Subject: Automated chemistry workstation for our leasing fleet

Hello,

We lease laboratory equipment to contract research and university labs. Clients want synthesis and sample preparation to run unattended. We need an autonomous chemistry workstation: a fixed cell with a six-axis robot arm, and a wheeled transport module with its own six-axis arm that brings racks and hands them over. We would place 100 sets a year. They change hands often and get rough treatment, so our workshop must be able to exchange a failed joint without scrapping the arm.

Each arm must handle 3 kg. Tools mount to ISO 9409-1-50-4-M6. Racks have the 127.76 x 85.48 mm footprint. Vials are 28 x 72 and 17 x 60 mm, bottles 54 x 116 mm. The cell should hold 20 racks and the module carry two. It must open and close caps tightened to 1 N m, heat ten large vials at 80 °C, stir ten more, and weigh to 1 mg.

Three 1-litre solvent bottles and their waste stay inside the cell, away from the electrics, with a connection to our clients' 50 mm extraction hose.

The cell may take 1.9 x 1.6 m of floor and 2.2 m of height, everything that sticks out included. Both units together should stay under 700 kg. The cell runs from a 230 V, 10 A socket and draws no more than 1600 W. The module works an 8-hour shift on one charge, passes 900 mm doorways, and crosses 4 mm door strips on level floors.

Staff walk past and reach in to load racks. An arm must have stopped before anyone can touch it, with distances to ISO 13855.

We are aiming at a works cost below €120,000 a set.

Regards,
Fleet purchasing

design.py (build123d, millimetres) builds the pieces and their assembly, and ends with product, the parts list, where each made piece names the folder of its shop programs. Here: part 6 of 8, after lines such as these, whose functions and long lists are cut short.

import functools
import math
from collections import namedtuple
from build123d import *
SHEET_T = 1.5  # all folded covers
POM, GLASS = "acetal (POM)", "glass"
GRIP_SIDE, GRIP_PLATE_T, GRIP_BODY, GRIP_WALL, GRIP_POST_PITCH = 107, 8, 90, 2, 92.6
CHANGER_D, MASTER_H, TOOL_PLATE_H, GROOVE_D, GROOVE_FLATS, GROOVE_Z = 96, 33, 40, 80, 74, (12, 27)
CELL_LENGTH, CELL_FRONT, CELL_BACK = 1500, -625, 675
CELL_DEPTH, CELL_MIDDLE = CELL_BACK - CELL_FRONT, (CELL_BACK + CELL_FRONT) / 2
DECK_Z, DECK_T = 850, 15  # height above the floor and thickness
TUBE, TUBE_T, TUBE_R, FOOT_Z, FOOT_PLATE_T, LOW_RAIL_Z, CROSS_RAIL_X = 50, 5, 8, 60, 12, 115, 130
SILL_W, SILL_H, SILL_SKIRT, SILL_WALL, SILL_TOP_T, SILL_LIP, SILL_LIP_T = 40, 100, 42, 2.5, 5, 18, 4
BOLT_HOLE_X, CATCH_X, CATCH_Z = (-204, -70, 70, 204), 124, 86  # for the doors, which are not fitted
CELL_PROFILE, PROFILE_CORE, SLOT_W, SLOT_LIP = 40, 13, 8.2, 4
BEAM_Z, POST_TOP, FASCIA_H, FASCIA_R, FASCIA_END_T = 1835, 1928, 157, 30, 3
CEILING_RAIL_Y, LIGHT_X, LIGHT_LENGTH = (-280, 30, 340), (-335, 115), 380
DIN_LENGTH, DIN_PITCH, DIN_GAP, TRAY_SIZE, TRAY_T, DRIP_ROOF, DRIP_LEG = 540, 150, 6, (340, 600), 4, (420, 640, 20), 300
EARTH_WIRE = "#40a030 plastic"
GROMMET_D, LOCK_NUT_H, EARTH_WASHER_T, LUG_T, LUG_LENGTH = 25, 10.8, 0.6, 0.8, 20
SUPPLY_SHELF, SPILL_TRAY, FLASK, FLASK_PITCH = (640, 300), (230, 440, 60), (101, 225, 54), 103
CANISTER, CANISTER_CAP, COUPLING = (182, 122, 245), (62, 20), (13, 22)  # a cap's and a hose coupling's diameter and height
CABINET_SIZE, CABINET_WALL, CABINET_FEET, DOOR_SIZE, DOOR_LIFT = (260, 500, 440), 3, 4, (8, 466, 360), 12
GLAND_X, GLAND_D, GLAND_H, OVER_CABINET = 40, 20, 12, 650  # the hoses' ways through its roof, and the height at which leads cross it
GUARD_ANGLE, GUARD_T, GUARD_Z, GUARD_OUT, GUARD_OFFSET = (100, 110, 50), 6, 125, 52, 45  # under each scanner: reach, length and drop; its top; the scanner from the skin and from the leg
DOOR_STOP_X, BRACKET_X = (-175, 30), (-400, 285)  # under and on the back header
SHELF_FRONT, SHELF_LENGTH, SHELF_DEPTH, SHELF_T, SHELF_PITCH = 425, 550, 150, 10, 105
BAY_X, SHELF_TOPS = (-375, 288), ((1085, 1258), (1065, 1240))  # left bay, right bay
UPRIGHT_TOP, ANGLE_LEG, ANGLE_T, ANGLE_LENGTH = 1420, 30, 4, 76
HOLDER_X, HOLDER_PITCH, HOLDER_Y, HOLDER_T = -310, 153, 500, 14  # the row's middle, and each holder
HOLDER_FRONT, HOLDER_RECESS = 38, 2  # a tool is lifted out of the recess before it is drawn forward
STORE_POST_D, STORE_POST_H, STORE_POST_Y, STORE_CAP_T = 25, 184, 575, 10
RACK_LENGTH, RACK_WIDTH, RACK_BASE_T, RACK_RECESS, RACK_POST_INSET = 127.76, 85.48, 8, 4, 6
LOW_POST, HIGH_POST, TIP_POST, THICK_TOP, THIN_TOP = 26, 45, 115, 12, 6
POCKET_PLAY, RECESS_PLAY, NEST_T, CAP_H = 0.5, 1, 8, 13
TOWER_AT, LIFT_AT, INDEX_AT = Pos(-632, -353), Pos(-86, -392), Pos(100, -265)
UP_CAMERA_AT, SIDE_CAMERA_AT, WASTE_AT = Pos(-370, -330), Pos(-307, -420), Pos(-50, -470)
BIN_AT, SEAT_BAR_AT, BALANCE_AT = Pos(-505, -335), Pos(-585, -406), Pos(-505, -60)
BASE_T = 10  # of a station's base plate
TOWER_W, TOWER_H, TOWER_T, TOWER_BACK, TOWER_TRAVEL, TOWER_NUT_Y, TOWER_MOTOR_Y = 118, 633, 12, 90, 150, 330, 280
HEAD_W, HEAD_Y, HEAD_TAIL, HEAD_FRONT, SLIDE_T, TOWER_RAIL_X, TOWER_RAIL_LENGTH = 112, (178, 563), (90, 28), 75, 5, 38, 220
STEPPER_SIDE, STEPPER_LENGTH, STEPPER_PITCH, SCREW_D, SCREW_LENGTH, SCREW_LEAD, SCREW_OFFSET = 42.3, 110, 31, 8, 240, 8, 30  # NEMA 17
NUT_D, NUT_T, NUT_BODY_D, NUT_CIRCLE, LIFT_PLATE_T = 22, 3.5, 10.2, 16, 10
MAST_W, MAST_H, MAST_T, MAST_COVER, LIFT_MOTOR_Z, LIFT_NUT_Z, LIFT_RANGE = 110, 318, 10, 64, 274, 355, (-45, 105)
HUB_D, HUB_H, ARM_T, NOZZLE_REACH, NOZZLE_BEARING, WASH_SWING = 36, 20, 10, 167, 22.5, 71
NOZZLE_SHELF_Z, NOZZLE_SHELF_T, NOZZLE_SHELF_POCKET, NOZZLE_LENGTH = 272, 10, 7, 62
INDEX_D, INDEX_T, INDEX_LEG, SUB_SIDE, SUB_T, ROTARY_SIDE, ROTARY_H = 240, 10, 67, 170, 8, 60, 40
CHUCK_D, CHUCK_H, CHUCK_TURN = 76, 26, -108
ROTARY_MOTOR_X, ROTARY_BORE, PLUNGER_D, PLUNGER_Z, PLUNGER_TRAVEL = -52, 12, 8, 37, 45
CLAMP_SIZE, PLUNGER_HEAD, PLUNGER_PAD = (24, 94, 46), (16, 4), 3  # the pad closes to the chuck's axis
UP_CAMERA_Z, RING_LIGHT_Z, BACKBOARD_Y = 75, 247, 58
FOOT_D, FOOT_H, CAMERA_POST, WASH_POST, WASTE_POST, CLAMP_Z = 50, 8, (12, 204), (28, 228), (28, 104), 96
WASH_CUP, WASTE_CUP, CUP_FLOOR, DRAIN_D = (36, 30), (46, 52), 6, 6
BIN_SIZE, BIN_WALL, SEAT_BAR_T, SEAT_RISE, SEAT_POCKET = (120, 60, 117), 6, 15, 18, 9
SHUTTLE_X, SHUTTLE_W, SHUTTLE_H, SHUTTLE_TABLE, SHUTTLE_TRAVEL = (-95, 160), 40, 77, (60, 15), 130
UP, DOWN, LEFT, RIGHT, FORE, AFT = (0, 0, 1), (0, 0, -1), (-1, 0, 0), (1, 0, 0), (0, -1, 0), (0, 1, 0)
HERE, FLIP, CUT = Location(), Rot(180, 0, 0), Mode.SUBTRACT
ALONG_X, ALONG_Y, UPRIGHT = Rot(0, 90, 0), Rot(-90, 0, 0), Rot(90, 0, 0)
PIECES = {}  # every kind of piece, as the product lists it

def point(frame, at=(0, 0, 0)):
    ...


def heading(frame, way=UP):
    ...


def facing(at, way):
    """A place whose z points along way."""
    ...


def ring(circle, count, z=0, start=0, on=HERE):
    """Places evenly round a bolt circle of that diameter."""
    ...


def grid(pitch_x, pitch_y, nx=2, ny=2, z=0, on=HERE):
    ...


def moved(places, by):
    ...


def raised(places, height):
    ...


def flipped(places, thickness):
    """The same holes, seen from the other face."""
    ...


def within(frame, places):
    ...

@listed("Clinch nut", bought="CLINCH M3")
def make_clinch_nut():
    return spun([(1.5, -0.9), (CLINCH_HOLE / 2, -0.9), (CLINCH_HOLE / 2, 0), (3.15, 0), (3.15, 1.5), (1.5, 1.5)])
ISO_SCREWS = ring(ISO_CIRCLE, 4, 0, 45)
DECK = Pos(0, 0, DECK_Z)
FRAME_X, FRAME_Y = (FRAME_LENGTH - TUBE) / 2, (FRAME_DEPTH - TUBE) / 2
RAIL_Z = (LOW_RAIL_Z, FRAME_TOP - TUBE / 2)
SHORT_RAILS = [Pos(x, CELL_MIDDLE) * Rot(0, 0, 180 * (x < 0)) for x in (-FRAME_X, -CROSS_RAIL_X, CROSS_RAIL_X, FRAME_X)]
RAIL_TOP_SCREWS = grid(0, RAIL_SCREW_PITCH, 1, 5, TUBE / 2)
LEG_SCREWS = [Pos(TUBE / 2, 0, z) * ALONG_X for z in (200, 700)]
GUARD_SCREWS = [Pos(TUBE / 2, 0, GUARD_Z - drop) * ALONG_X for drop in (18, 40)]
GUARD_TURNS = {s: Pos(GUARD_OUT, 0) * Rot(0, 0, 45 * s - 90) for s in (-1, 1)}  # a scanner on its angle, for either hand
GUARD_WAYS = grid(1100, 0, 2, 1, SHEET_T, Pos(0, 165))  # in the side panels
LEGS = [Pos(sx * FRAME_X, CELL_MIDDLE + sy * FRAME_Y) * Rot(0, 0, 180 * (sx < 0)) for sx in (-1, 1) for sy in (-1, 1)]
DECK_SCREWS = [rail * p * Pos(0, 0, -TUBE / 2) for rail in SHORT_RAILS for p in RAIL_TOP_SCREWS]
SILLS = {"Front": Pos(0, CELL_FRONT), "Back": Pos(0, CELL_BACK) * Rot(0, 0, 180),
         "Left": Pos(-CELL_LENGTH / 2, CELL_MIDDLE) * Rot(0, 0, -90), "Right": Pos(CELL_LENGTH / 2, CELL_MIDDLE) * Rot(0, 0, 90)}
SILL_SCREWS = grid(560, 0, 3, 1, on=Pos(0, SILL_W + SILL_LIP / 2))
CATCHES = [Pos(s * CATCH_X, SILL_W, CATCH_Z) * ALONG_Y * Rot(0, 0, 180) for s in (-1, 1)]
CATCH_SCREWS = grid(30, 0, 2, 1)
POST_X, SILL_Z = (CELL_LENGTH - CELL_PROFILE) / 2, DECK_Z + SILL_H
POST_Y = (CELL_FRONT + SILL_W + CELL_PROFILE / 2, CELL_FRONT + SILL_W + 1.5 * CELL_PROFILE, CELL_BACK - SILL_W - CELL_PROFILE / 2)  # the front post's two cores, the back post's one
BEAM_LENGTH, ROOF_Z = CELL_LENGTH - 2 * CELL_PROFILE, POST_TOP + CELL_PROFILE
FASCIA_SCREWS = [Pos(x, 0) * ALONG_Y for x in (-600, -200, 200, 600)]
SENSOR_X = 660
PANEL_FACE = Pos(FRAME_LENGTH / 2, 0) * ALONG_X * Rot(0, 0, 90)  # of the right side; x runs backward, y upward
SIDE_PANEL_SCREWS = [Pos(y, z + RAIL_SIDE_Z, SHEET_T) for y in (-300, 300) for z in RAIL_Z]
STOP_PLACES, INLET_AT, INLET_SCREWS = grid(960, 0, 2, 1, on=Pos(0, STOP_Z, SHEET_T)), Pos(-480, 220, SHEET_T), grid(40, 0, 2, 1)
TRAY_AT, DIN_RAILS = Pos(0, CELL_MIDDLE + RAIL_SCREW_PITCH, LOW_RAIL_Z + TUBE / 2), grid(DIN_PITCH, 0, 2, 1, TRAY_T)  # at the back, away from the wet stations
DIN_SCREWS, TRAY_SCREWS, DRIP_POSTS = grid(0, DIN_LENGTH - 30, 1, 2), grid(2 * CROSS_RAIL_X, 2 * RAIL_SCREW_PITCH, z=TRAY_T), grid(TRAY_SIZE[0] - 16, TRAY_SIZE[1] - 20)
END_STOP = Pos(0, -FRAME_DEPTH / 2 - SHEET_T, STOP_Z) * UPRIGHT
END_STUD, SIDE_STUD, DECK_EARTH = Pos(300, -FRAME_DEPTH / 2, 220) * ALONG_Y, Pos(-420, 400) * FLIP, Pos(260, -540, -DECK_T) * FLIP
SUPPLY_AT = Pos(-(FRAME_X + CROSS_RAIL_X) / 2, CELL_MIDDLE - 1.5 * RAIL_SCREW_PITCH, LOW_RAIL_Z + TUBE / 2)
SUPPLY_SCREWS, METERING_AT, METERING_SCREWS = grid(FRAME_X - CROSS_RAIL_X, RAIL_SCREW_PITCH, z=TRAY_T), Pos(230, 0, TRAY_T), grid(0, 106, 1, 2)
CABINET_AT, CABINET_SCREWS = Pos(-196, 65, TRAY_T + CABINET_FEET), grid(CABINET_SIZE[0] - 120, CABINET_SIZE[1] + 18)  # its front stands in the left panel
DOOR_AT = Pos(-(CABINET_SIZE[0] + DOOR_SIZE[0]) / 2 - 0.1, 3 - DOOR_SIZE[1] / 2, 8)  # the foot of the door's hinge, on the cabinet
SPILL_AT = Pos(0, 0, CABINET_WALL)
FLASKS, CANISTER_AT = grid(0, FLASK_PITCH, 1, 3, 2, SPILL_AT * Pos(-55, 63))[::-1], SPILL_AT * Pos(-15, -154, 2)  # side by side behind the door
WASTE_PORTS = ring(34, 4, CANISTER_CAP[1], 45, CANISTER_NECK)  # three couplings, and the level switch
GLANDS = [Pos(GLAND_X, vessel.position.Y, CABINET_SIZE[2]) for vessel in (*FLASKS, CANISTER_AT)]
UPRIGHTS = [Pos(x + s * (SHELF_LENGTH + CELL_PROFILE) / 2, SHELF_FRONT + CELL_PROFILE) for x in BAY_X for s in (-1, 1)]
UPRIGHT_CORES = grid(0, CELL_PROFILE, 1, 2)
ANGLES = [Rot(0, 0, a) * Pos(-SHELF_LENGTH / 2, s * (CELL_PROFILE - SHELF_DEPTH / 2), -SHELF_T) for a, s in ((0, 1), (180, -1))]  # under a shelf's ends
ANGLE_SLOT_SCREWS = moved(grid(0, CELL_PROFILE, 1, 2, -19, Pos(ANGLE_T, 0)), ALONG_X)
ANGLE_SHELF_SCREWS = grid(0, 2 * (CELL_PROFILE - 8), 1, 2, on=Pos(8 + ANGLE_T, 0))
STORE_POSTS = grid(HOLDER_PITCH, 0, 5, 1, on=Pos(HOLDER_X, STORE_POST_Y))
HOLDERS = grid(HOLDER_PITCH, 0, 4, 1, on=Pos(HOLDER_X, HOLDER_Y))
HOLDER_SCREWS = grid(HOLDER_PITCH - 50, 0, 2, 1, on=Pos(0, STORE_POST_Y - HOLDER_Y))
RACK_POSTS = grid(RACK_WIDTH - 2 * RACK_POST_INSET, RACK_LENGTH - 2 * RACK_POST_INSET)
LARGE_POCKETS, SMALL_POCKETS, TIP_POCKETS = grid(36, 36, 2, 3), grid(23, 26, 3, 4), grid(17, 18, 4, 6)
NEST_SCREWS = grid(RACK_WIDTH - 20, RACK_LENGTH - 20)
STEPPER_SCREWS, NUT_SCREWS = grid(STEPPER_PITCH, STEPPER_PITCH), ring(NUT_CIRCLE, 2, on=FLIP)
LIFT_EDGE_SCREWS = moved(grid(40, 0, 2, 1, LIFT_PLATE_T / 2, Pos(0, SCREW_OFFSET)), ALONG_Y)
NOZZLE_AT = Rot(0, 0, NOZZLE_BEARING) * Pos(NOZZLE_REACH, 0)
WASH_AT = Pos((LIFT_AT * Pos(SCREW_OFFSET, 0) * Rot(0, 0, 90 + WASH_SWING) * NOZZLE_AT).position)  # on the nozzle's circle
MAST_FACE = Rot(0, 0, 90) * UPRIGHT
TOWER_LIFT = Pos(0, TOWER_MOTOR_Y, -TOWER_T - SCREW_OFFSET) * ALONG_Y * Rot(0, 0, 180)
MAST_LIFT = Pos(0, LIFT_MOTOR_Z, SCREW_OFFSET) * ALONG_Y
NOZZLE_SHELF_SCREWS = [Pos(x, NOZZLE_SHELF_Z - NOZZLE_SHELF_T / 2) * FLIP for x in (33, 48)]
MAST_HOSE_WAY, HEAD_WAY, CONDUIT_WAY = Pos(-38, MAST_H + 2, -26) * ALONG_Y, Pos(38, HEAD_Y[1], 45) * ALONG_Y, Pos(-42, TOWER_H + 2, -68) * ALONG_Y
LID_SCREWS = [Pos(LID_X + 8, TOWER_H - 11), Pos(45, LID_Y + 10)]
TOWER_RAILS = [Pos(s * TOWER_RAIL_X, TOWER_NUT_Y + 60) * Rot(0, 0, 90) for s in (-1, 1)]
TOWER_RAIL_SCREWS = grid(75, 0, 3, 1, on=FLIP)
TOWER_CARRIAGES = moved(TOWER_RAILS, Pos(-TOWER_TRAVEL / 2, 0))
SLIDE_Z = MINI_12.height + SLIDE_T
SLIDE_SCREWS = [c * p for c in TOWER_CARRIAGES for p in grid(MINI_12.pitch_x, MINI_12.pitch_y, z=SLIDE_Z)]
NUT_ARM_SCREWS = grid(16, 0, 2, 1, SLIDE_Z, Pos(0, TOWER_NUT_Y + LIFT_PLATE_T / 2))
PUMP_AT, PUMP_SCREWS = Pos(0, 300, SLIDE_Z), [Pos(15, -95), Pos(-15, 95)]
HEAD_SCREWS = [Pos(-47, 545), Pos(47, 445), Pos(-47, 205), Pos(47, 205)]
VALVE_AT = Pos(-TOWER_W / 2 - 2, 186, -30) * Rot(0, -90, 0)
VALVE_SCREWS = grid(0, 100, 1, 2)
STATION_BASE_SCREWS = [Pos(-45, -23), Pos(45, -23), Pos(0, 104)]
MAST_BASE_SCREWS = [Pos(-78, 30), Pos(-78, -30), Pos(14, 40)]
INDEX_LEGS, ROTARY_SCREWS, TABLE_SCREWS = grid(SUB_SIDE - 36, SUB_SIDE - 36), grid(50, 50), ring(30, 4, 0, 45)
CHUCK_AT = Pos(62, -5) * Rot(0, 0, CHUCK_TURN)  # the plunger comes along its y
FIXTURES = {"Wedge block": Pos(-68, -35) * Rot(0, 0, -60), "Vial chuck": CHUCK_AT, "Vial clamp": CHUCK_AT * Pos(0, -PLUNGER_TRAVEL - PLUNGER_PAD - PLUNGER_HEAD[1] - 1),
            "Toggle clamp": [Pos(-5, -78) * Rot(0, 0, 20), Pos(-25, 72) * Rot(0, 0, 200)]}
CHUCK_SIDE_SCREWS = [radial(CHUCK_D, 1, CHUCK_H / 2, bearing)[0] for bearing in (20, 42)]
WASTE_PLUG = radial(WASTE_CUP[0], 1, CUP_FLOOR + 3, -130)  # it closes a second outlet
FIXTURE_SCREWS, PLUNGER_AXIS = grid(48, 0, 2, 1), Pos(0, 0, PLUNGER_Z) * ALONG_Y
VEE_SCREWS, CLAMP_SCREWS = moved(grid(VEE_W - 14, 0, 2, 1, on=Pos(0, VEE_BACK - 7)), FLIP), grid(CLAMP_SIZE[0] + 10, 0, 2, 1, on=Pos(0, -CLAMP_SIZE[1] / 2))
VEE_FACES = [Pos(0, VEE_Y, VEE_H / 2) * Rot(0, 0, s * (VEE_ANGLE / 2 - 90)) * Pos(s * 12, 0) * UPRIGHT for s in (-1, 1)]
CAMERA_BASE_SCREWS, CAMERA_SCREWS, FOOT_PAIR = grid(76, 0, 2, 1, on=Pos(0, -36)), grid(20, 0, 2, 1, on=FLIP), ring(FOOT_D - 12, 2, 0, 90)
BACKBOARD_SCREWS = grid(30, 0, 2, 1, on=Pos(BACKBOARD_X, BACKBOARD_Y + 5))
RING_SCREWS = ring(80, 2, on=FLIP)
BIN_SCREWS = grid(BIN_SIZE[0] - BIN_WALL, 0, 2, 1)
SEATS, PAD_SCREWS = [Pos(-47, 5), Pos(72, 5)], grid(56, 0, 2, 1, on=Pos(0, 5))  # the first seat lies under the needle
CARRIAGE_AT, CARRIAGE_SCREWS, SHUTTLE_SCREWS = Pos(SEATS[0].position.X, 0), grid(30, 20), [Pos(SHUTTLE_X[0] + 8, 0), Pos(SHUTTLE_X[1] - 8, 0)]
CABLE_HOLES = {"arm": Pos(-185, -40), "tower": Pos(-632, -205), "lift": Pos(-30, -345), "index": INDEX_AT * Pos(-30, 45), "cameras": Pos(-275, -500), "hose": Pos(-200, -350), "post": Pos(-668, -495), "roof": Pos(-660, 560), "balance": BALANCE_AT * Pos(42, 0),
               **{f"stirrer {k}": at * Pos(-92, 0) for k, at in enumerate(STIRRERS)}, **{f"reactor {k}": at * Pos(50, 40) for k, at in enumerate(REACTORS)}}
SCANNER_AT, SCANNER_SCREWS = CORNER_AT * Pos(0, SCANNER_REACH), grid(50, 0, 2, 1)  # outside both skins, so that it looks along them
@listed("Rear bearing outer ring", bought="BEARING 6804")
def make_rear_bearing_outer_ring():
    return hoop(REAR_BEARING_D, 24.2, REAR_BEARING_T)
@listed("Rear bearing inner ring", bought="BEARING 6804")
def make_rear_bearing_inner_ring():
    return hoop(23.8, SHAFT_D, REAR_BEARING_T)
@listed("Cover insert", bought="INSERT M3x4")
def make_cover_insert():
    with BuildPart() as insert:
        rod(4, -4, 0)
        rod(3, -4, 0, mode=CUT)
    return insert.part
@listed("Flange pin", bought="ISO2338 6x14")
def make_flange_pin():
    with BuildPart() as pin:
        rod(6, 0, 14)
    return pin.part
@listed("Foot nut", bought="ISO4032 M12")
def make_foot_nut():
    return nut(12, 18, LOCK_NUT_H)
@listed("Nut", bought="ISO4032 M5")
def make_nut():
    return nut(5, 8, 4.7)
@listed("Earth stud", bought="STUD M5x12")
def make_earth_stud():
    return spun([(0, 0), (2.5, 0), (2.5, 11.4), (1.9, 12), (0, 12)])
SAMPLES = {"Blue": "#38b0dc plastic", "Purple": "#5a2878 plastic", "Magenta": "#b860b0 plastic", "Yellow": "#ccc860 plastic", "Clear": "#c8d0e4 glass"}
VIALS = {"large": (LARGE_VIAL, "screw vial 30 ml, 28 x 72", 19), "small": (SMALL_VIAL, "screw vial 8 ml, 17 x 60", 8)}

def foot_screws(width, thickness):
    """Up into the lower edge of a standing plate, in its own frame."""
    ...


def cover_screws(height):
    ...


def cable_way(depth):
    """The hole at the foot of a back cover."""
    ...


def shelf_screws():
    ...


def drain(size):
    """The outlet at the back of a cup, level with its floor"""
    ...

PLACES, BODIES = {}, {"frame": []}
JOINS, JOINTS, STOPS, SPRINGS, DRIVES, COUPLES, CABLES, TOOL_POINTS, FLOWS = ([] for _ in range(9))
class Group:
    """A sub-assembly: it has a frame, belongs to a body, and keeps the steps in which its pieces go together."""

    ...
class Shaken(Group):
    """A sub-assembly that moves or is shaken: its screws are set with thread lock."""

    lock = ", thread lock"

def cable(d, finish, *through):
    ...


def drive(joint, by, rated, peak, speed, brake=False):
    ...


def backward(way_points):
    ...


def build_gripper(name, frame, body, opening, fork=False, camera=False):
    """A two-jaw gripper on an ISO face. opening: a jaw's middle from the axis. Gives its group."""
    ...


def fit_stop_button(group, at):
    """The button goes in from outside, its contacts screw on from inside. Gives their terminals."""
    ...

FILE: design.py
def fit_earth(group, at, sheet=None):
    """A lug on a serrated washer, under a nut on a stud of its own in a sheet, or else under a screw. Gives the wire's end."""
    way, top = heading(at), at * Pos(0, 0, EARTH_WASHER_T + LUG_T)
    if sheet:
        group.join(group.put("Earth stud", at * Pos(0, 0, -SHEET_T), heading(at, DOWN), 15), sheet, "press")
    group.put("Earth washer", at, way, 15)
    group.put("Earth lug", at * Pos(0, 0, EARTH_WASHER_T), way, 15)
    if sheet:
        group.put("Nut", top, way, 15)
    else:
        group.screw("Button", 5, 10, [top])
    return [group.via(point(at, (LUG_LENGTH + 25, 0, 25)), heading(at, (-0.6, 0, -0.8))), group.via(point(at, (LUG_LENGTH, 0, 3.2)), heading(at, LEFT))]


def fit_controls(group, piece, length, at, units):
    """A rail with its units. Gives for each a function that finds its terminals."""
    bar = group.put(piece, at)
    group.screw("Button", 4, 8, within(at, grid(0, length - 30, 1, 2, 1)))
    sizes = [globals()["make_" + name.lower().replace(" ", "_")]().bounding_box() for name in units]
    y, terminals = (DIN_GAP - sum(size.size.Y + DIN_GAP for size in sizes)) / 2, {}
    for name, size in zip(units, sizes):
        place = at * Pos(0, y + size.size.Y / 2)
        group.join(group.put(name, place), bar, "snap")
        terminals[f"Second {name.lower()}" if name in terminals else name] = lambda side, k=0, place=place, size=size: group.via(point(place, (side * (size.max.X - 7), 9 * k, size.max.Z - 12)), UP)
        y += size.size.Y + DIN_GAP
    return terminals


def from_controls(terminal, goal):
    """The start of a lead's way: from its terminal, out under the drip roof's edge toward goal."""
    start = Vector(terminal[1])
    way = Vector(goal[0] - start.X, goal[1] - start.Y).normalized()
    edge = start + way * min((middle + math.copysign(size / 2 + 15, step) - at) / step for size, step, middle, at in zip(DRIP_ROOF[:2], way, TRAY_AT.position, start) if step)
    return [terminal, ["frame", [round(edge.X, 1), round(edge.Y, 1), TRAY_AT.position.Z + DRIP_LEG - 50], [round(v, 4) for v in (way + Vector(0, 0, 0.3)).normalized()]]]


def wire(d, finish, terminal, *end):
    """A lead from the controls to something else in the base."""
    cable(d, finish, *from_controls(terminal, end[0][1]), *end)


def link(d, finish, start, end, rise=40):
    """A lead between two terminals that look upward."""
    a, b = Vector(start[1]), Vector(end[1])
    top = [round(v, 1) for v in ((a.X + b.X) / 2, (a.Y + b.Y) / 2, max(a.Z, b.Z, 330) + rise)]
    cable(d, finish, start, ["frame", top, [round(v, 4) for v in Vector(b.X - a.X, b.Y - a.Y).normalized()]], *backward([end]))


def build_base(cell):
    """The welded frame, the controls and the deck. Gives the controls' terminals."""
    frame = Group("base frame")
    legs = frame.put("Frame leg", LEGS)
    for leg, foot in zip(legs, frame.put("Foot plate", raised(LEGS, FOOT_Z), DOWN, 20)):
        frame.join(leg, foot, "weld")
    for z, way in zip(RAIL_Z, (DOWN, UP)):
        front, back = frame.put("Long rail", grid(0, 2 * FRAME_Y, 1, 2, z, Pos(0, CELL_MIDDLE)), way)
        shorts = frame.put("Short rail", raised(SHORT_RAILS, z), way)
        for tube, ends in zip((front, back, *shorts), (legs[::2], legs[1::2], legs[:2], (front, back), (front, back), legs[2:])):
            for end in ends:
                frame.join(tube, end, "weld")  # MIG fillets
    cell.add(frame)
    feet = Group("feet")
    feet.put("Levelling foot", LEGS)
    feet.put("Foot nut", raised(LEGS, FOOT_Z - LOCK_NUT_H), travel=65)
    cell.add(feet, DOWN, 60)
    controls, terminals = Group("cell controls", TRAY_AT), {}
    controls.put("Electrical tray")
    power = ("Earth block", "Breaker", "Drive supply", "Logic supply", "Contactor", "Contactor", "Fuse block")
    for at, units in zip(DIN_RAILS, (power, ("Switch isolator", "Sensor module", "Station driver", "Controller", "Safety relay", "Brake chopper"))):
        terminals.update(fit_controls(controls, "Cell rail", DIN_LENGTH, at, units))
    cell.add_along(controls, (0, 0, 100), (0, 800, 0))
    cell.screw("Button", 5, 10, within(TRAY_AT, TRAY_SCREWS))
    cell.spacers(5, DRIP_LEG, within(TRAY_AT, raised(DRIP_POSTS, TRAY_T)))
    cell.steps.append({"put": [cell.copy("Drip roof", TRAY_AT * Pos(0, 0, TRAY_T + DRIP_LEG))], "path": [[0, 0, 30], [0, 800, 0]]})
    cell.screw("Button", 5, 10, within(TRAY_AT, raised(DRIP_POSTS, TRAY_T + DRIP_LEG + SHEET_T)))
    frame_earth = fit_earth(cell, SHORT_RAILS[-1] * Pos(0, 0, LOW_RAIL_Z) * RAIL_TOP_SCREWS[1] * Rot(0, 0, 180))

    supply = Group("supply shelf", SUPPLY_AT)
    supply.put("Supply shelf")
    supply.put("Metering pump", METERING_AT)
    supply.screw("Button", 4, 8, within(METERING_AT, raised(METERING_SCREWS, 4)))
    cell.add_along(supply, (0, 0, 5), (-700, 0, 0))
    cell.screw("Button", 5, 10, within(SUPPLY_AT, SUPPLY_SCREWS), reach=300)
    liquids = Group("flasks", SUPPLY_AT * CABINET_AT)
    cabinet = liquids.copy("Solvent cabinet")
    cell.steps.append({"put": [cabinet], "path": [[0, 0, 5], [-300, 0, 0]]})
    cell.screw("Button", 4, 8, within(liquids.frame, CABINET_SCREWS), reach=CABINET_SIZE[2])
    spill = liquids.put("Spill tray", SPILL_AT)
    liquids.join(spill, cabinet, "rests")
    for flask in liquids.put("Flask", FLASKS, travel=70):
        liquids.join(flask, spill, "rests")
    liquids.join(liquids.put("Waste canister", CANISTER_AT, travel=70), spill, "rests")
    liquids.put("Level switch", CANISTER_AT * WASTE_PORTS[3], travel=100)
    cell.add_along(liquids, (0, 0, 10), (-300, 0, 0))
    cell.steps.append({"put": [liquids.copy("Cabinet door", DOOR_AT, "cabinet door")], "path": [[0, 0, DOOR_LIFT + 0.5], [-50, 0, 0]]})
    liquids.joint("cabinet door", "hinge", "cabinet door", DOOR_AT, (0, 90), lifts_off=True, holds_by="hand")
    through_roof = lambda gland: [liquids.via(point(gland, (0, 0, z)), UP) for z in (-10, GLAND_H)]
    terminals["flask"] = lambda k: [liquids.via(point(FLASKS[k], (0, 0, FLASK[1] + COUPLING[1])), UP), *through_roof(GLANDS[k])]
    terminals["waste"] = lambda k: [liquids.via(point(CANISTER_AT * WASTE_PORTS[k], (0, 0, COUPLING[1])), UP), *through_roof(ring(GLAND_D / 2, 4, 0, 45, GLANDS[3])[k])]
    link(4, "black rubber", terminals["Sensor module"](1, -3), terminals["Switch isolator"](1), -50)
    wire(3, "#60a8e0 plastic", terminals["Switch isolator"](-1), cell.via((-420, -260, OVER_CABINET), (-1, -1, 0.3)), *backward(terminals["waste"](3)))
    terminals["metering"] = lambda k: supply.via(point(METERING_AT, (0, 25 * k, 70)), UP)

    deck = cell.put("Deck", DECK)
    cell.screw("Flush", 5, 20, within(DECK, DECK_SCREWS))
    for grommet in cell.put("Grommet", within(DECK, list(CABLE_HOLES.values())), travel=20):
        cell.join(grommet, deck, "press")
    for k, lug in enumerate((frame_earth, fit_earth(cell, DECK * DECK_EARTH * Rot(0, 0, 180)))):
        wire(3, EARTH_WIRE, terminals["Earth block"](1, k - 0.5), *lug)
    return terminals


def build_shelving(cell):
    """Two bays of shelves and the tool store. Gives each shelf with its frame."""
    uprights = cell.put("Upright", within(DECK, UPRIGHTS))
    cell.screw("Cap", 8, 35, [DECK * u * p * Pos(0, 0, -DECK_T) * FLIP for u in UPRIGHTS for p in UPRIGHT_CORES], reach=80)
    shelves = []
    for x, tops in zip(BAY_X, SHELF_TOPS):
        for z in tops:
            at = Pos(x, SHELF_FRONT + SHELF_DEPTH / 2, z)
            screws = [at * a * p for a in ANGLES for p in ANGLE_SLOT_SCREWS]
            cell.put("Slot nut", raised(screws, -ANGLE_T), travel=UPRIGHT_TOP - z + 50)
            cell.put("Shelf angle", within(at, ANGLES), FORE, 100)
            cell.screw("Button", 5, 14, screws)
            shelves.append((cell.put("Shelf", at, FORE, 200), at))
            cell.screw("Flush", 4, 16, raised([at * a * p for a in ANGLES for p in ANGLE_SHELF_SCREWS], SHELF_T))
    cell.join(cell.put("Upright cap", UPRIGHTS[3] * Pos(0, 0, UPRIGHT_TOP), travel=15), uprights[3], "press")
    store, caps = Group("tool store", Pos(0, 0, UPRIGHT_TOP)), SHELF_T + STORE_POST_H
    store.put("Tool shelf")
    store.put("Store post", raised(STORE_POSTS, SHELF_T))
    store.screw("Cap", 8, 25, moved(STORE_POSTS, FLIP))
    store.put("Store cap", raised(STORE_POSTS, caps))
    store.screw("Flush", 6, 20, raised(STORE_POSTS, caps + STORE_CAP_T))
    cell.add(store)
    cell.screw("Flush", 8, 30, [store.frame * u * p for u in UPRIGHTS[:3] for p in raised(UPRIGHT_CORES, SHELF_T)])
    seats = within(store.frame, raised(HOLDERS, caps + STORE_CAP_T))
    holders = cell.put("Tool holder", seats)
    cell.screw("Cap", 5, 25, [s * p for s in seats for p in raised(HOLDER_SCREWS, HOLDER_T)])
    for k, turn in ((0, 0), (2, 0), (3, -90)):  # a spare plate, the pipette and the tray gripper are parked; the fingers lie along the shelf, clear of the elbow
        tool = Shaken(f"parked tool {k}", seats[k] * Pos(0, 0, HOLDER_T - HOLDER_RECESS + GROOVE_Z[0]) * Rot(0, 0, turn) * FLIP)
        tool.join(tool.put("Changer plate"), holders[k], "rests")
        if k == 2:
            tool.put("Pipette", Pos(0, 0, TOOL_PLATE_H))
            tool.screw("Cap", 6, 16, raised(ISO_SCREWS, TOOL_PLATE_H + GRIP_PLATE_T), reach=100)
        if k == 3:
            tool.steps += build_gripper("parked", tool.frame * Pos(0, 0, TOOL_PLATE_H), "frame", 29, fork=True).steps
        cell.add_along(tool, (0, 0, HOLDER_RECESS + 0.5), (0, -250, 0))
    return shelves

def build_hood(cell, terminals):
    """Sills, posts, roof and panels close the cell."""
    for side, s in (("Left", -1), ("Right", 1)):
        wall = Group(f"{side.lower()} wall")
        wall.put(f"{side} sill", DECK * SILLS[side])
        wall.put("Front post", Pos(s * POST_X, (POST_Y[0] + POST_Y[1]) / 2, SILL_Z))
        wall.put("Back post", Pos(s * POST_X, POST_Y[2], SILL_Z))
        wall.screw("Cap", 8, 25, [Pos(s * POST_X, y, SILL_Z - SILL_TOP_T) * FLIP for y in POST_Y], reach=110)
        cell.add(wall, (s, 0, 0))
    front_sill = cell.put("Front sill", DECK * SILLS["Front"], FORE)
    for socket in cell.put("Bolt socket", [DECK * SILLS["Front"] * Pos(x, SILL_W / 2, SILL_H) for x in BOLT_HOLE_X[::3]], travel=15):
        cell.join(socket, front_sill, "snap")
    cell.put("Back sill", DECK * SILLS["Back"], AFT)
    for place in SILLS.values():
        cell.screw("Button", 5, 14, within(DECK * place, raised(SILL_SCREWS, SILL_LIP_T)))
    catches = within(DECK * SILLS["Front"], CATCHES)
    cell.put("Door catch", catches)
    cell.screw("Cap", 3, 18, [c * p for c in catches for p in raised(CATCH_SCREWS, 14)])
    for turn, end in ((0, "front"), (180, "back")):
        header = Group(f"{end} header", Pos(0, CELL_MIDDLE, BEAM_Z) * Rot(0, 0, turn) * Pos(0, -CELL_DEPTH / 2))
        fascia, lower = Group(f"{end} fascia", header.frame), Pos(0, 0, -CELL_PROFILE / 2)
        skin = fascia.put("Fascia", lower)
        for s in (-1, 1):
            fascia.join(fascia.put("Fascia end", lower * Pos(s * (CELL_LENGTH - FASCIA_END_T) / 2, 0) * Location(Plane.YZ), (s, 0, 0), 20), skin, "weld")  # TIG, ground flush
        header.add(fascia)
        beam = header.put("Header beam", Pos(-BEAM_LENGTH / 2, SILL_W + CELL_PROFILE / 2) * ALONG_X, AFT)
        header.screw("Button", 5, 50, within(Pos(0, SILL_W + CELL_PROFILE), FASCIA_SCREWS))
        cell.add(header, heading(header.frame, FORE))
    cell.screw("Button", 8, 60, [facing((s * CELL_LENGTH / 2, y, BEAM_Z), (s, 0, 0)) for s in (-1, 1) for y in POST_Y[::2]])
    for stop in cell.put("Door stop", [Pos(x, POST_Y[2], BEAM_Z - CELL_PROFILE / 2) * FLIP for x in DOOR_STOP_X], DOWN, 20):
        cell.join(stop, beam, "glue")
    brackets = [Pos(x, POST_Y[2], BEAM_Z + CELL_PROFILE / 2) for x in BRACKET_X]
    cell.put("Header bracket", brackets)
    cell.screw("Button", 5, 30, raised(brackets, 4))
    cell.put("Fume sensor", Pos(-SENSOR_X, POST_Y[2], BEAM_Z - CELL_PROFILE / 2) * FLIP, DOWN, 60)
    cell.put("Nut", Pos(-SENSOR_X, POST_Y[2], BEAM_Z + CELL_PROFILE / 2), travel=15)
    ceiling = Group("ceiling", Pos(0, 0, POST_TOP + CELL_PROFILE / 2))
    ceiling.put("Ceiling rail", [Pos(-BEAM_LENGTH / 2, y) * ALONG_X for y in CEILING_RAIL_Y])
    nuts = [Pos(x, y, -CELL_PROFILE / 2) * FLIP for x in LIGHT_X for y in CEILING_RAIL_Y[1:]]
    ceiling.put("Slot nut", nuts[:2], LEFT, 450)
    ceiling.put("Slot nut", nuts[2:], RIGHT, 650)
    ceiling.put("Light bar", [Pos(x, sum(CEILING_RAIL_Y[1:]) / 2, -CELL_PROFILE / 2) * FLIP for x in LIGHT_X], DOWN)
    ceiling.screw("Button", 5, 14, raised(nuts, 4))
    for s in (-1, 1):
        ceiling.put("Side beam", Pos(s * POST_X, CELL_FRONT + SILL_W) * ALONG_Y, (s, 0, 0))
    ceiling.screw("Button", 8, 60, [facing((s * CELL_LENGTH / 2, y, 0), (s, 0, 0)) for s in (-1, 1) for y in CEILING_RAIL_Y])
    cell.add(ceiling)
    cell.put("Roof", Pos(0, 0, ROOF_Z))
    cell.screw("Button", 8, 60, [Pos(s * POST_X, y, ROOF_Z + SHEET_T) for s in (-1, 1) for y in POST_Y])

    middle = Pos(0, CELL_MIDDLE)
    left, right = Group("left panel", middle * Rot(0, 0, 180) * PANEL_FACE), Group("right panel", middle * PANEL_FACE)
    front, back = Group("front panel", middle), Group("back panel", middle * Rot(0, 0, 180))
    sheet = left.put("Left panel")
    left.clinch(sheet, within(INLET_AT, INLET_SCREWS))
    lugs = [fit_earth(left, SIDE_STUD, sheet), fit_earth(right, SIDE_STUD, right.put("Right panel")), *(fit_earth(end, END_STUD, end.put("End panel")) for end in (front, back))]
    stops = [fit_stop_button(panel, at) for panel in (left, right) for at in STOP_PLACES]  # one at each corner
    middle_stops = [fit_stop_button(panel, END_STOP) for panel in (front, back)]  # and one where a person stands to reach in
    ways = [(left, sheet, GUARD_WAYS[0]), *((right, "Right panel-1", way) for way in GUARD_WAYS)]
    for panel, skin, way in ways:
        panel.grommet(skin, way)
    inlet = left.put("Mains inlet", INLET_AT, travel=40)
    left.screw("Button", 3, 8, within(INLET_AT, raised(INLET_SCREWS, 3)))
    left.join(left.put("Inlet boot", INLET_AT, DOWN, 30), inlet, "press")
    cell.add(left, LEFT)
    cell.add(right, RIGHT)
    cell.screw("Button", 5, 10, within(left.frame, SIDE_PANEL_SCREWS) + within(right.frame, SIDE_PANEL_SCREWS))
    cell.add(front, FORE)
    cell.add(back, AFT)
    cell.screw("Button", 5, 10, raised([leg * p for leg in LEGS for p in LEG_SCREWS] + within(LEGS[0], GUARD_SCREWS), SHEET_T))
    for k, (leg, s, (panel, _, way)) in enumerate(zip(LEGS[1:], (-1, -1, 1), ways)):
        guard = Group(f"cell scanner {k + 1}", leg * Pos(TUBE / 2 + SHEET_T, s * GUARD_OFFSET, GUARD_Z))
        guard.put("Scanner angle")
        guard.put("Scanner", GUARD_TURNS[s] * Rot(0, 180, 0))
        guard.screw("Button", 5, 14, flipped(within(GUARD_TURNS[s], SCANNER_SCREWS), GUARD_T))
        cell.add(guard, heading(leg, RIGHT))
        cell.screw("Button", 5, 14, raised(within(leg, GUARD_SCREWS), SHEET_T + GUARD_T), reach=GUARD_ANGLE[0])
        wire(5, "yellow plastic", terminals["Safety relay"](1 if k else -1, 2.1 * s), *(panel.via(point(way, (0, 0, z)), UP) for z in (-70, 4)),
             guard.via(point(GUARD_TURNS[s], (36 * s, -12, 22)), heading(GUARD_TURNS[s], (-s, 0, 0))))

    t = terminals
    for d, finish, terminal, at in ((8, "black rubber", t["Breaker"](-1), (0, -3)), (3, EARTH_WIRE, t["Earth block"](-1, 1), (4, -11))):
        wire(d, finish, terminal, *(left.via(point(INLET_AT, (*at, z)), UP) for z in (-55, -28)))
    for lug, side, k in zip(lugs, (-1, 1, 1, -1), (0.3, 1.2, -1.2, -0.4)):
        wire(3, EARTH_WIRE, t["Earth block"](side, k), *lug)
    for stop, side, k in zip(stops, (-1, -1, 1, 1), (1.6, -1.6, -1.6, 1.6)):
        wire(5, "yellow plastic", t["Safety relay"](side, k), *[cell.via((-440, -200, OVER_CABINET + 20), (-1, -1, 0.5))] * (stop is stops[1]), stop)
    for stop, k in zip(middle_stops, (-1.1, 1.1)):
        wire(5, "yellow plastic", t["Safety relay"](-1, k), stop)
    link(7, "black rubber", t["Breaker"](1, -1), t["Drive supply"](1, -3))
    link(7, "black rubber", t["Breaker"](1, 1), t["Logic supply"](1, -3), 70)
    link(3, EARTH_WIRE, t["Earth block"](1, 0), t["Drive supply"](1, -5), 20)
    link(3, EARTH_WIRE, t["Earth block"](-1, -1), t["Logic supply"](-1, -4), 70)
    link(8, "red plastic", t["Drive supply"](-1, 3), t["Contactor"](-1, -1.5), 50)
    link(6, "blue plastic", t["Logic supply"](-1, 1), t["Contactor"](-1, 0), 10)
    link(8, "red plastic", t["Contactor"](-1, 1.5), t["Second contactor"](-1, 1.5), -50)
    link(6, "blue plastic", t["Contactor"](1, 1.5), t["Second contactor"](1, 1.5), -50)
    link(8, "red plastic", t["Second contactor"](-1, -1.5), t["Fuse block"](-1, 0), -20)
    link(6, "blue plastic", t["Second contactor"](-1, 0), t["Fuse block"](-1, 1.5), 10)
    link(6, "red plastic", t["Fuse block"](1, 3.5), t["Brake chopper"](-1, 1), -30)
    link(6, "blue plastic", t["Logic supply"](1, 3), t["Fuse block"](1, -3.5), 30)
    link(4, "blue plastic", t["Fuse block"](1, 2.5), t["Safety relay"](1, 0.6), 30)
    for k, name in enumerate(("Contactor", "Second contactor")):
        link(4, "yellow plastic", t["Safety relay"](1, -0.6 * k), t[name](1, -1), 15 * k)
    link(4, "yellow plastic", t["Safety relay"](-1, 0.6), t["Fuse block"](1, 1.5), -20)
    link(4, "yellow plastic", t["Safety relay"](-1, -0.6), t["Controller"](-1, 0), -10)
    link(5, "blue plastic", t["Fuse block"](1, -1.5), t["Controller"](-1, 2), 45)
    link(6, "blue plastic", t["Fuse block"](1, -0.5), t["Station driver"](-1, 7), 60)
    link(4, "blue plastic", t["Fuse block"](1, -2.5), t["Sensor module"](-1, 4), 75)
    link(4, "#7040a0 plastic", t["Controller"](1, -2), t["Station driver"](1, 8), 0)
    link(4, "#7040a0 plastic", t["Station driver"](-1, -6), t["Sensor module"](-1, 3), -60)
    link(4, "#7040a0 plastic", t["Controller"](-1, 4), t["Fuse block"](1, 0.5), 10)
    riser = [cell.via((-POST_X + 27, POST_Y[2] - 32, z), UP) for z in (DECK_Z + 120, BEAM_Z - 60)]
    for k, x in enumerate(LIGHT_X):
        lamp = ceiling.via((x, sum(CEILING_RAIL_Y[1:]) / 2 + LIGHT_LENGTH / 2 - 50, -CELL_PROFILE / 2 - 14), FORE)
        under_roof = [cell.via((along, 420 + 6 * k, POST_TOP + 10), RIGHT) for along in (90 - POST_X, x - 80)]
        through_deck(4, "black rubber", t["Sensor module"](-1, k), "roof", (4 * k - 2, 0), *([b, [p[0], p[1] - 5 * k, p[2]], w] for b, p, w in riser), *under_roof,
                     ceiling.via((x, CEILING_RAIL_Y[2] + 30, -CELL_PROFILE / 2 - 14), FORE), lamp)
    through_deck(4, "black rubber", t["Sensor module"](-1, 2), "roof", (0, 5), cell.via((-SENSOR_X, POST_Y[2], BEAM_Z - CELL_PROFILE / 2 - 212), UP))


def through_deck(d, finish, source, hole, offset, *above):
    """A cable from a terminal of the controls, or a hose that has begun its way in the liquid supply, up through one of the deck's bushes."""
    at = DECK * CABLE_HOLES[hole] * Pos(*offset)
    start = source if isinstance(source[0], list) else from_controls(source, point(at))
    cable(d, finish, *start, ["frame", point(at, (0, 0, -110)), list(UP)], ["frame", point(at, (0, 0, 3)), list(UP)], *above)


def load_vials(group, colour, size, places, on):
    """Capped vials, which rest on a piece."""
    shape, sold_as, grams = VIALS[size]
    piece = f"{colour} {size} vial"
    PIECES[piece] = {"bought": sold_as, "material": GLASS, "finish": SAMPLES[colour], "grams": grams, "prop": True}
    for p in places:
        group.join(group.unit((piece, p), (f"{size.title()} cap", p * Pos(0, 0, shape[1])), travel=65)[0], on, "rests")


def build_rack(group, at, on, top, post, load=None, way=UP):
    """A rack in its recess, with vials (colour, size) or a refill."""
    rack = Group(f"rack {len(PLACES.get('Rack base', [])) + 1}", at * Pos(0, 0, -RACK_RECESS))
    base, thickness = rack.put("Rack base"), THIN_TOP if top == "Large" else THICK_TOP
    rack.spacers(3, post, raised(RACK_POSTS, RACK_BASE_T))
    plate, height = rack.put(f"{top} rack top", Pos(0, 0, RACK_BASE_T + post)), RACK_BASE_T + post + thickness
    rack.screw("Flush", 3, 12 if top == "Large" else 20, raised(RACK_POSTS, height))
    if isinstance(load, str):
        rack.join(rack.put(load, Pos(0, 0, height)), plate, "rests")
    elif load:
        load_vials(rack, *load, raised(LARGE_POCKETS if top == "Large" else SMALL_POCKETS, RACK_BASE_T), base)
    rack.join(base, on, "rests")
    group.add_along(rack, (0, 0, 6), [200 * v for v in way])


def fit_nest(group, at, length=12):
    nest = group.put("Rack nest", at)
    group.screw("Flush", 4, length, within(at, raised(NEST_SCREWS, NEST_T - RACK_RECESS)))
    return at * Pos(0, 0, NEST_T), nest


def build_lift(name, frame, nut_z, span):
    """Motor, screw, nut and their plate; z = 0 is the motor's face. The nut drives the body of that name."""
    lift, turning = Shaken(f"{name} drive", frame), f"{name} screw"
    motor, screw, nut = lift.unit(("Lift motor", HERE), ("Lift screw", HERE, turning), ("Lift nut", Pos(0, 0, nut_z), name))
    lift.put("Lift plate", travel=SCREW_LENGTH + 10)
    lift.screw("Flush", 3, 14, raised(STEPPER_SCREWS, LIFT_PLATE_T))
    lift.joint(name, "slide", name, Pos(0, 0, nut_z), span)
    lift.joint(turning, "hinge", turning)
    COUPLES.append({"follows": turning, "drive": name, "ratio": -360 / SCREW_LEAD, "between": [screw, nut], "unit": True})
    drive(name, (motor, screw), 120, 200, 100, brake=True)
    return lift


def build_tower(cell, t, terminals):
    shuttle = Shaken("vial seats", DECK * SEAT_BAR_AT)
    drive("shuttle", shuttle.unit(("Shuttle case", HERE), ("Shuttle carriage", CARRIAGE_AT * Pos(0, 0, SHUTTLE_H), "shuttle")), 60, 100, 150)
    shuttle.screw("Cap", 5, 25, raised(SHUTTLE_SCREWS, 10), reach=SHUTTLE_H)
    shuttle.joint("shuttle", "slide", "shuttle", CARRIAGE_AT * Pos(0, 0, SHUTTLE_H) * ALONG_X, (0, SHUTTLE_TRAVEL))
    seats = Shaken("seat bar", shuttle.frame * Pos(0, 0, SHUTTLE_H), "shuttle")
    seats.put("Seat bar")
    seats.screw("Flush", 4, 20, within(CARRIAGE_AT, raised(CARRIAGE_SCREWS, SEAT_BAR_T)))
    for pad, rise in zip(SEATS, (SEAT_RISE, 0)):
        screws = within(pad, raised(PAD_SCREWS, SEAT_BAR_T))
        if rise:
            seats.spacers(4, rise, screws)
        seats.put("Vial seat", pad * Pos(0, 0, SEAT_BAR_T + rise))
        seats.screw("Flush", 4, 20, raised(screws, rise + THICK_TOP))
    cell.steps += shuttle.steps + seats.steps
    over_cabinet = lambda k, y, hole="post": [*from_controls(t(k), point(CABLE_HOLES[hole])), cell.via((-380, y, OVER_CABINET), (-1, -1 if hole == "post" else -0.4, 0.4))]
    through_deck(5, "black rubber", over_cabinet(-7, -250), "post", (6, 0), shuttle.via((SHUTTLE_X[0] + 20, -SHUTTLE_W / 2, 35), AFT))

    tower, head = Shaken("dosing tower", DECK * TOWER_AT * UPRIGHT), "dosing head"
    nut_z = TOWER_NUT_Y - TOWER_MOTOR_Y
    lift = build_lift(head, tower.frame * TOWER_LIFT, nut_z, (0, TOWER_TRAVEL))
    lift.put("Nut arm", Pos(0, 0, nut_z), body=head)
    lift.screw("Cap", 3, 12, raised(within(Pos(0, 0, nut_z), NUT_SCREWS), NUT_T), head)
    tower.put("Tower column")
    tower.put("Tower base", ALONG_Y, FORE, 20)
    tower.screw("Flush", 6, 20, raised(foot_screws(TOWER_W, TOWER_T), BASE_T))
    tower.add(lift, DOWN)
    tower.screw("Flush", 4, 20, raised(within(TOWER_LIFT, LIFT_EDGE_SCREWS), TOWER_T))
    for bar, block in zip(TOWER_RAILS, TOWER_CARRIAGES):
        tower.unit(("Tower rail", bar), ("Tower carriage", block, head))
        tower.screw("Cap", 4, 16, raised(within(bar, TOWER_RAIL_SCREWS), TOWER_T))
    tower.put("Tower lid")
    tower.screw("Button", 4, 8, raised(LID_SCREWS, SHEET_T))
    tower.put("Head slide", body=head)
    tower.screw("Flush", 3, 8, SLIDE_SCREWS, head)
    tower.screw("Flush", 4, 16, NUT_ARM_SCREWS, head)
    tower.put("Syringe pump", PUMP_AT, body=head)
    tower.screw("Cap", 4, 10, within(PUMP_AT, raised(PUMP_SCREWS, 6)), head)
    tower.spacers(4, HEAD_FRONT - SLIDE_Z, raised(HEAD_SCREWS, SLIDE_Z), head)
    tower.spacers(4, TOWER_BACK - TOWER_T, raised(cover_screws(TOWER_H), TOWER_T))
    back = Group("tower back", tower.frame)
    sheet = back.put("Tower back")
    back.grommet(sheet, cable_way(TOWER_BACK))
    back.clinch(sheet, within(VALVE_AT, VALVE_SCREWS))
    back.join(back.put("Conduit fitting", CONDUIT_WAY, AFT, 10), sheet, "snap")
    tower.add(back, DOWN)
    tower.screw("Button", 4, 8, raised(cover_screws(TOWER_H), TOWER_BACK + SHEET_T))
    tower.put("Valve block", VALVE_AT, LEFT, 20)
    tower.screw("Cap", 3, 12, within(VALVE_AT, raised(VALVE_SCREWS, 6)), reach=35)
    cell.add_along(tower, (0, 0, 5), (0, 150, 0))
    cell.screw("Cap", 5, 25, within(DECK * TOWER_AT, raised(STATION_BASE_SCREWS, BASE_T)))
    cover = Group("head cover", tower.frame, head)
    cover.grommet(cover.put("Head cover"), HEAD_WAY)
    cell.add(cover, FORE, 80)
    cell.screw("Button", 4, 8, within(tower.frame, raised(HEAD_SCREWS, HEAD_FRONT + SHEET_T)), head)
    through_deck(5, "black rubber", over_cabinet(-5, -84, "tower"), "tower", (-5, 0), *(tower.via(point(cable_way(TOWER_BACK), (0, 0, z)), UP) for z in (14, -6)), lift.via((0, 0, -STEPPER_LENGTH), UP))

    # The lead of the motor's encoder and brake climbs the front post in a conduit, and enters the tower from above
    fitting = lambda z: tower.via(point(CONDUIT_WAY, (0, 0, z)), FORE)
    through_deck(10, "black rubber", over_cabinet(-6, -235), "post", (-4, 0), *(cell.via((26 - POST_X, POST_Y[1] + 26, z), UP) for z in (DECK_Z + 220, 1560)), cell.via((32 - POST_X, -400, 1665), AFT), fitting(60), fitting(10))
    cable(4, "black rubber", fitting(10), fitting(-20), tower.via((-42, TOWER_MOTOR_Y, -78), FORE), tower.via((-STEPPER_SIDE / 2, TOWER_MOTOR_Y - 90, -TOWER_T - SCREW_OFFSET), RIGHT))

    # Two solvents rise to the valve block; from there a hose loops over to the pump, beside the waste hose and the pump's cable
    port = lambda k: tower.via(point(VALVE_AT, (12 * (k // 3), 61.5, 8 + 8 * (k % 3))), FORE)
    for k, source in enumerate((terminals["flask"](0), terminals["flask"](1), over_cabinet(-1, -77, "tower"))):
        through_deck(4, "white plastic", source, "tower", (5 * k - 4, -6), tower.via((-70 - 5 * k, 300 + 25 * k, -TOWER_BACK), UP), port(k))
    loops = [[tower.via((33 + 5 * k, TOWER_H - 20, -TOWER_BACK - 12), AFT), tower.via((33 + 5 * k, TOWER_H + 52, -60), (0, 0.6, 1)), tower.via(point(HEAD_WAY * way, (0, 0, 8)), FORE, head),
              tower.via(point(HEAD_WAY * way, (0, 0, -8)), FORE, head), tower.via((5 * k - 5, 385, SLIDE_Z + 26), FORE, head)] for k, way in enumerate(ring(5.6, 3, 0, 180))]
    cable(4, "white plastic", *backward([port(3)]), tower.via((-70, 420, -70), (0, 1, -0.5)), tower.via((-30, 520, -TOWER_BACK - 22), (1, 1, 0)), *loops[0])
    for k, finish, source in ((1, "white plastic", terminals["waste"](1)), (2, "#e8e4dc plastic", over_cabinet(-2, -70, "tower"))):
        through_deck(4, finish, source, "tower", (5 * k - 4, 6), tower.via((33 + 5 * k, 200, -TOWER_BACK - 16), AFT), *loops[k])

    cell.put("Tip bin", DECK * BIN_AT)
    cell.screw("Cap", 3, 25, flipped(within(DECK * BIN_AT, BIN_SCREWS), DECK_T))
    cell.join(cell.put("Bin liner", DECK * BIN_AT), "Deck-1", "rests")


def build_nozzle_column(cell, t, terminals):
    mast, arm = Shaken("nozzle column", DECK * LIFT_AT * MAST_FACE), "nozzle arm"
    nut_z = LIFT_NUT_Z - LIFT_MOTOR_Z
    lift, swing, top = Shaken("nozzle drive", mast.frame * MAST_LIFT), "nozzle swing", nut_z + HUB_H + ARM_T
    motor, spline, shaft = lift.unit(("Nozzle drive", HERE), ("Spline nut", HERE, swing), ("Spline shaft", HERE, arm))
    lift.joint(swing, "hinge", swing, span=(0, WASH_SWING))
    lift.joint(arm, "slide", arm, span=LIFT_RANGE, on=swing)
    drive(swing, (motor, spline), 0.4, 0.6, 180)
    drive(arm, (spline, shaft), 120, 200, 100, brake=True)
    lift.put("Lift plate", travel=SCREW_LENGTH + 10)
    lift.screw("Flush", 3, 14, raised(STEPPER_SCREWS, LIFT_PLATE_T))
    lift.put("Nozzle hub", Pos(0, 0, nut_z), travel=SCREW_LENGTH, body=arm)
    lift.put("Nozzle arm", Pos(0, 0, nut_z + HUB_H), travel=SCREW_LENGTH, body=arm)
    lift.screw("Cap", 3, 30, raised(within(Pos(0, 0, nut_z), NUT_SCREWS), NUT_T), arm)
    lift.put("Nozzle", NOZZLE_AT * Pos(0, 0, top), travel=80, body=arm)
    mast.put("Mast")
    mast.put("Mast base", MAST_FACE.inverse(), FORE, 20)
    mast.screw("Flush", 5, 20, raised(foot_screws(MAST_W, MAST_T), BASE_T))
    mast.add(lift)
    mast.screw("Flush", 4, 16, raised(within(MAST_LIFT, LIFT_EDGE_SCREWS), MAST_T))
    mast.put("Nozzle shelf", MAST_FACE.inverse(), travel=30)
    mast.screw("Flush", 4, 20, raised(NOZZLE_SHELF_SCREWS, MAST_T))
    mast.spacers(4, MAST_COVER - MAST_T, raised(cover_screws(MAST_H), MAST_T))
    back = Group("mast cover", mast.frame)
    sheet = back.put("Mast cover")
    for hole in (cable_way(MAST_COVER), MAST_HOSE_WAY):
        back.grommet(sheet, hole)
    mast.add(back, DOWN)
    mast.screw("Button", 4, 8, raised(cover_screws(MAST_H), MAST_COVER + SHEET_T))
    cell.add(mast)
    cell.screw("Cap", 5, 25, within(DECK * LIFT_AT, raised(MAST_BASE_SCREWS, BASE_T)))
    through_deck(6, "black rubber", t(2), "lift", (-4, 0), lift.via((14, -14, -STEPPER_LENGTH), UP))
    metering = terminals["metering"]
    cable(3, "white plastic", *terminals["flask"](2), cell.via((-400, -380, OVER_CABINET), RIGHT), *backward([metering(-1)]))
    wire(4, "black rubber", t(3), *backward([metering(1)]))
    through_deck(3, "white plastic", [metering(0)], "hose", (4, 0), *(mast.via(point(cable_way(MAST_COVER), (0, 0, z)), UP) for z in (14, -6)), mast.via((-4, 120, -30), AFT),
                 *(mast.via(point(MAST_HOSE_WAY, (0, 0, z)), AFT) for z in (-10, 10)), lift.via((70, 60, top + 65), (1, 0.3, 0), arm), lift.via(point(NOZZLE_AT, (0, 0, top + 17)), DOWN, arm))
    FLOWS.append({"of": "water", "bar": 1, "bore": 1.5, **{end: point(lift.frame * NOZZLE_AT, (0, 0, top + z)) for end, z in (("in", 15), ("out", 2 - NOZZLE_LENGTH))}})


def build_index_table(cell, t):
    index, turning = Group("index table", DECK * INDEX_AT * Pos(0, 0, INDEX_LEG)), "table"
    cell.spacers(6, INDEX_LEG, within(DECK * INDEX_AT, INDEX_LEGS))
    index.put("Index plate")
    seat, top = Pos(0, 0, SUB_T), SUB_T + ROTARY_H + INDEX_T
    drive("index", index.unit(("Rotary case", seat), ("Rotary output", seat, turning)), 4.5, 6, 180)
    index.screw("Cap", 4, 16, moved(ROTARY_SCREWS, FLIP))
    index.joint("index", "hinge", turning, seat, (-180, 180))
    cell.add(index)
    cell.screw("Flush", 6, 20, within(index.frame, raised(INDEX_LEGS, SUB_T)))
    table = Shaken("table top", index.frame * Pos(0, 0, top), turning)
    table.put("Index table", Pos(0, 0, -INDEX_T))
    table.screw("Flush", 4, 16, TABLE_SCREWS)
    for piece in ("Wedge block", "Toggle clamp"):
        at = FIXTURES[piece]
        table.put(piece, at)
        table.screw("Cap", 4, 16, [a * p for a in (at if isinstance(at, list) else [at]) for p in raised(FIXTURE_SCREWS, 6)], reach=30)
    chuck, floor = Shaken("chuck with its vee", table.frame * CHUCK_AT, turning), Pos(0, 0, CHUCK_H)
    chuck.put("Vial chuck")
    vee = chuck.put("Chuck vee", floor)
    chuck.screw("Flush", 4, 35, VEE_SCREWS)
    chuck.screw("Cap", 5, 6, CHUCK_SIDE_SCREWS)
    for face in within(floor, VEE_FACES):
        chuck.join(chuck.put("Chuck liner", face, heading(face), 5), vee, "glue")
    table.add(chuck)
    table.screw("Flush", 4, 35, within(CHUCK_AT * floor, FIXTURE_SCREWS))
    at, plunger = FIXTURES["Vial clamp"], "vial clamp"
    clamp = Group("clamp with its pad", table.frame * at, turning)
    case, ram = clamp.unit(("Vial clamp", HERE), ("Clamp plunger", HERE, plunger))
    clamp.join(clamp.put("Clamp pad", PLUNGER_AXIS * Pos(0, 0, 1 + PLUNGER_HEAD[1]), AFT, 10, plunger), ram, "glue")
    table.add(clamp)
    drive(plunger, (case, ram), 120, 150, 20, brake=True)
    table.screw("Cap", 4, 16, within(at, raised(CLAMP_SCREWS, 6)), reach=45)
    table.joint(plunger, "slide", plunger, at * PLUNGER_AXIS, (0, PLUNGER_TRAVEL))
    cell.steps += table.steps
    through_deck(5, "black rubber", t(4), "index", (-3, 0), index.via((ROTARY_MOTOR_X, STEPPER_SIDE / 2, -30), FORE))
    through_deck(3, "black rubber", t(4.6), "index", (4, 0), index.via((0, 0, -8), UP), table.via((0, 0, -INDEX_T), UP), table.via((-8, -14, 16), (-0.4, 0, 1)),
                 clamp.via((CLAMP_SIZE[0] / 2, -24, 30), LEFT))  # through the hollow axis

def build_cameras(cell, terminals):
    stand = Group("bottom camera stand", DECK * UP_CAMERA_AT)
    stand.put("Camera base")
    stand.put("Backboard")
    stand.screw("Flush", 5, 20, moved(BACKBOARD_SCREWS, FLIP))
    for name, shelf, z, screws in (("camera", "Camera shelf", UP_CAMERA_Z, CAMERA_SCREWS), ("ring light", "Light shelf", RING_LIGHT_Z, RING_SCREWS)):
        unit = Group(f"{name} on its shelf", stand.frame * Pos(0, 0, z))
        unit.put(shelf)
        unit.unit(*([("Bottom camera", HERE)] if z == UP_CAMERA_Z else [("Ring light", HERE), ("Ring diffuser", HERE)]))
        unit.screw("Cap", 3, 14, raised(screws, BASE_T))
        stand.add(unit, FORE if z == UP_CAMERA_Z else UP)
    stand.screw("Flush", 4, 20, raised(within(Pos(0, 0, UP_CAMERA_Z), shelf_screws()), BASE_T))
    stand.screw("Flush", 5, 20, raised(BACKBOARD_SCREWS, RING_LIGHT_Z))
    cell.add(stand)
    cell.screw("Cap", 5, 25, within(stand.frame, raised(CAMERA_BASE_SCREWS, BASE_T)))
    through_deck(5, "black rubber", terminals["Controller"](1, 0), "cameras", (-5, 0), stand.via((30, -125, 30), (-1, 1, 0)), stand.via((2, -62, 30), AFT), stand.via((0, -40, 70), UP), stand.via((0, -22, UP_CAMERA_Z + 25), AFT))
    through_deck(3, "black rubber", terminals["Sensor module"](1, 0), "cameras", (0, 6), stand.via((45, -128, 30), (-1, 1, 0)), stand.via((36, -64, 30), AFT), stand.via((36, -40, 90), UP),
                 stand.via((20, -72, RING_LIGHT_Z - 10), UP), stand.via((14, -50.6, RING_LIGHT_Z + 12), (-0.3, 1, 0)))
    outlets = []
    for at, piece, cup, size, height in ((SIDE_CAMERA_AT, "Camera post", None, None, 0), (WASH_AT, "Wash post", "Wash cup", WASH_CUP, WASH_POST[1]), (WASTE_AT, "Waste post", "Waste cup", WASTE_CUP, WASTE_POST[1])):
        post = Group(piece.lower(), DECK * at)
        post.put("Post foot")
        post.put(piece, Pos(0, 0, FOOT_H))
        post.screw("Flush", 6, 20, [FLIP])
        cell.add(post)
        cell.screw("Cap", 4, 16, within(post.frame, raised(FOOT_PAIR, FOOT_H)))
        if cup:
            bowl = Group(cup.lower(), post.frame * Pos(0, 0, FOOT_H + height))
            bowl.put(cup)
            bowl.put("Drain nipple", drain(size), AFT, 10)
            if size is WASTE_CUP:
                bowl.screw("Button", 3, 8, WASTE_PLUG)
            cell.add(bowl, travel=20)
            cell.put("Cup seal", bowl.frame * Pos(0, 0, CUP_FLOOR), travel=50)
            cell.screw("Button", 5, 14, [bowl.frame * Pos(0, 0, CUP_FLOOR + 1)], reach=50)
            outlets.append(bowl.via(point(drain(size), (0, 0, 14)), FORE))
    through_deck(DRAIN_D, "white plastic", terminals["waste"](0), "hose", (-4, 0), cell.via((-214, -340, DECK_Z + 190), UP), outlets[0])  # both cups drain by their own fall
    through_deck(DRAIN_D, "white plastic", terminals["waste"](2), "lift", (4, 0), cell.via((-30, -385, DECK_Z + 90), (-0.2, -1, 0.8)), outlets[1])
    side = Group("side camera", DECK * SIDE_CAMERA_AT * Pos(0, 0, CLAMP_Z))
    side.put("Camera clamp")
    side.put("Side camera", Pos(42, 0, 20))
    side.screw("Cap", 3, 25, within(Pos(42, 0), CAMERA_SCREWS))
    cell.add(side)
    cell.screw("Cap", 4, 10, [side.frame * Pos(0, -CAMERA_POST[0] / 2 - 10, 10) * UPRIGHT])
    through_deck(5, "black rubber", terminals["Controller"](1, 1), "cameras", (0, -6), side.via((42, -25, 36), AFT))
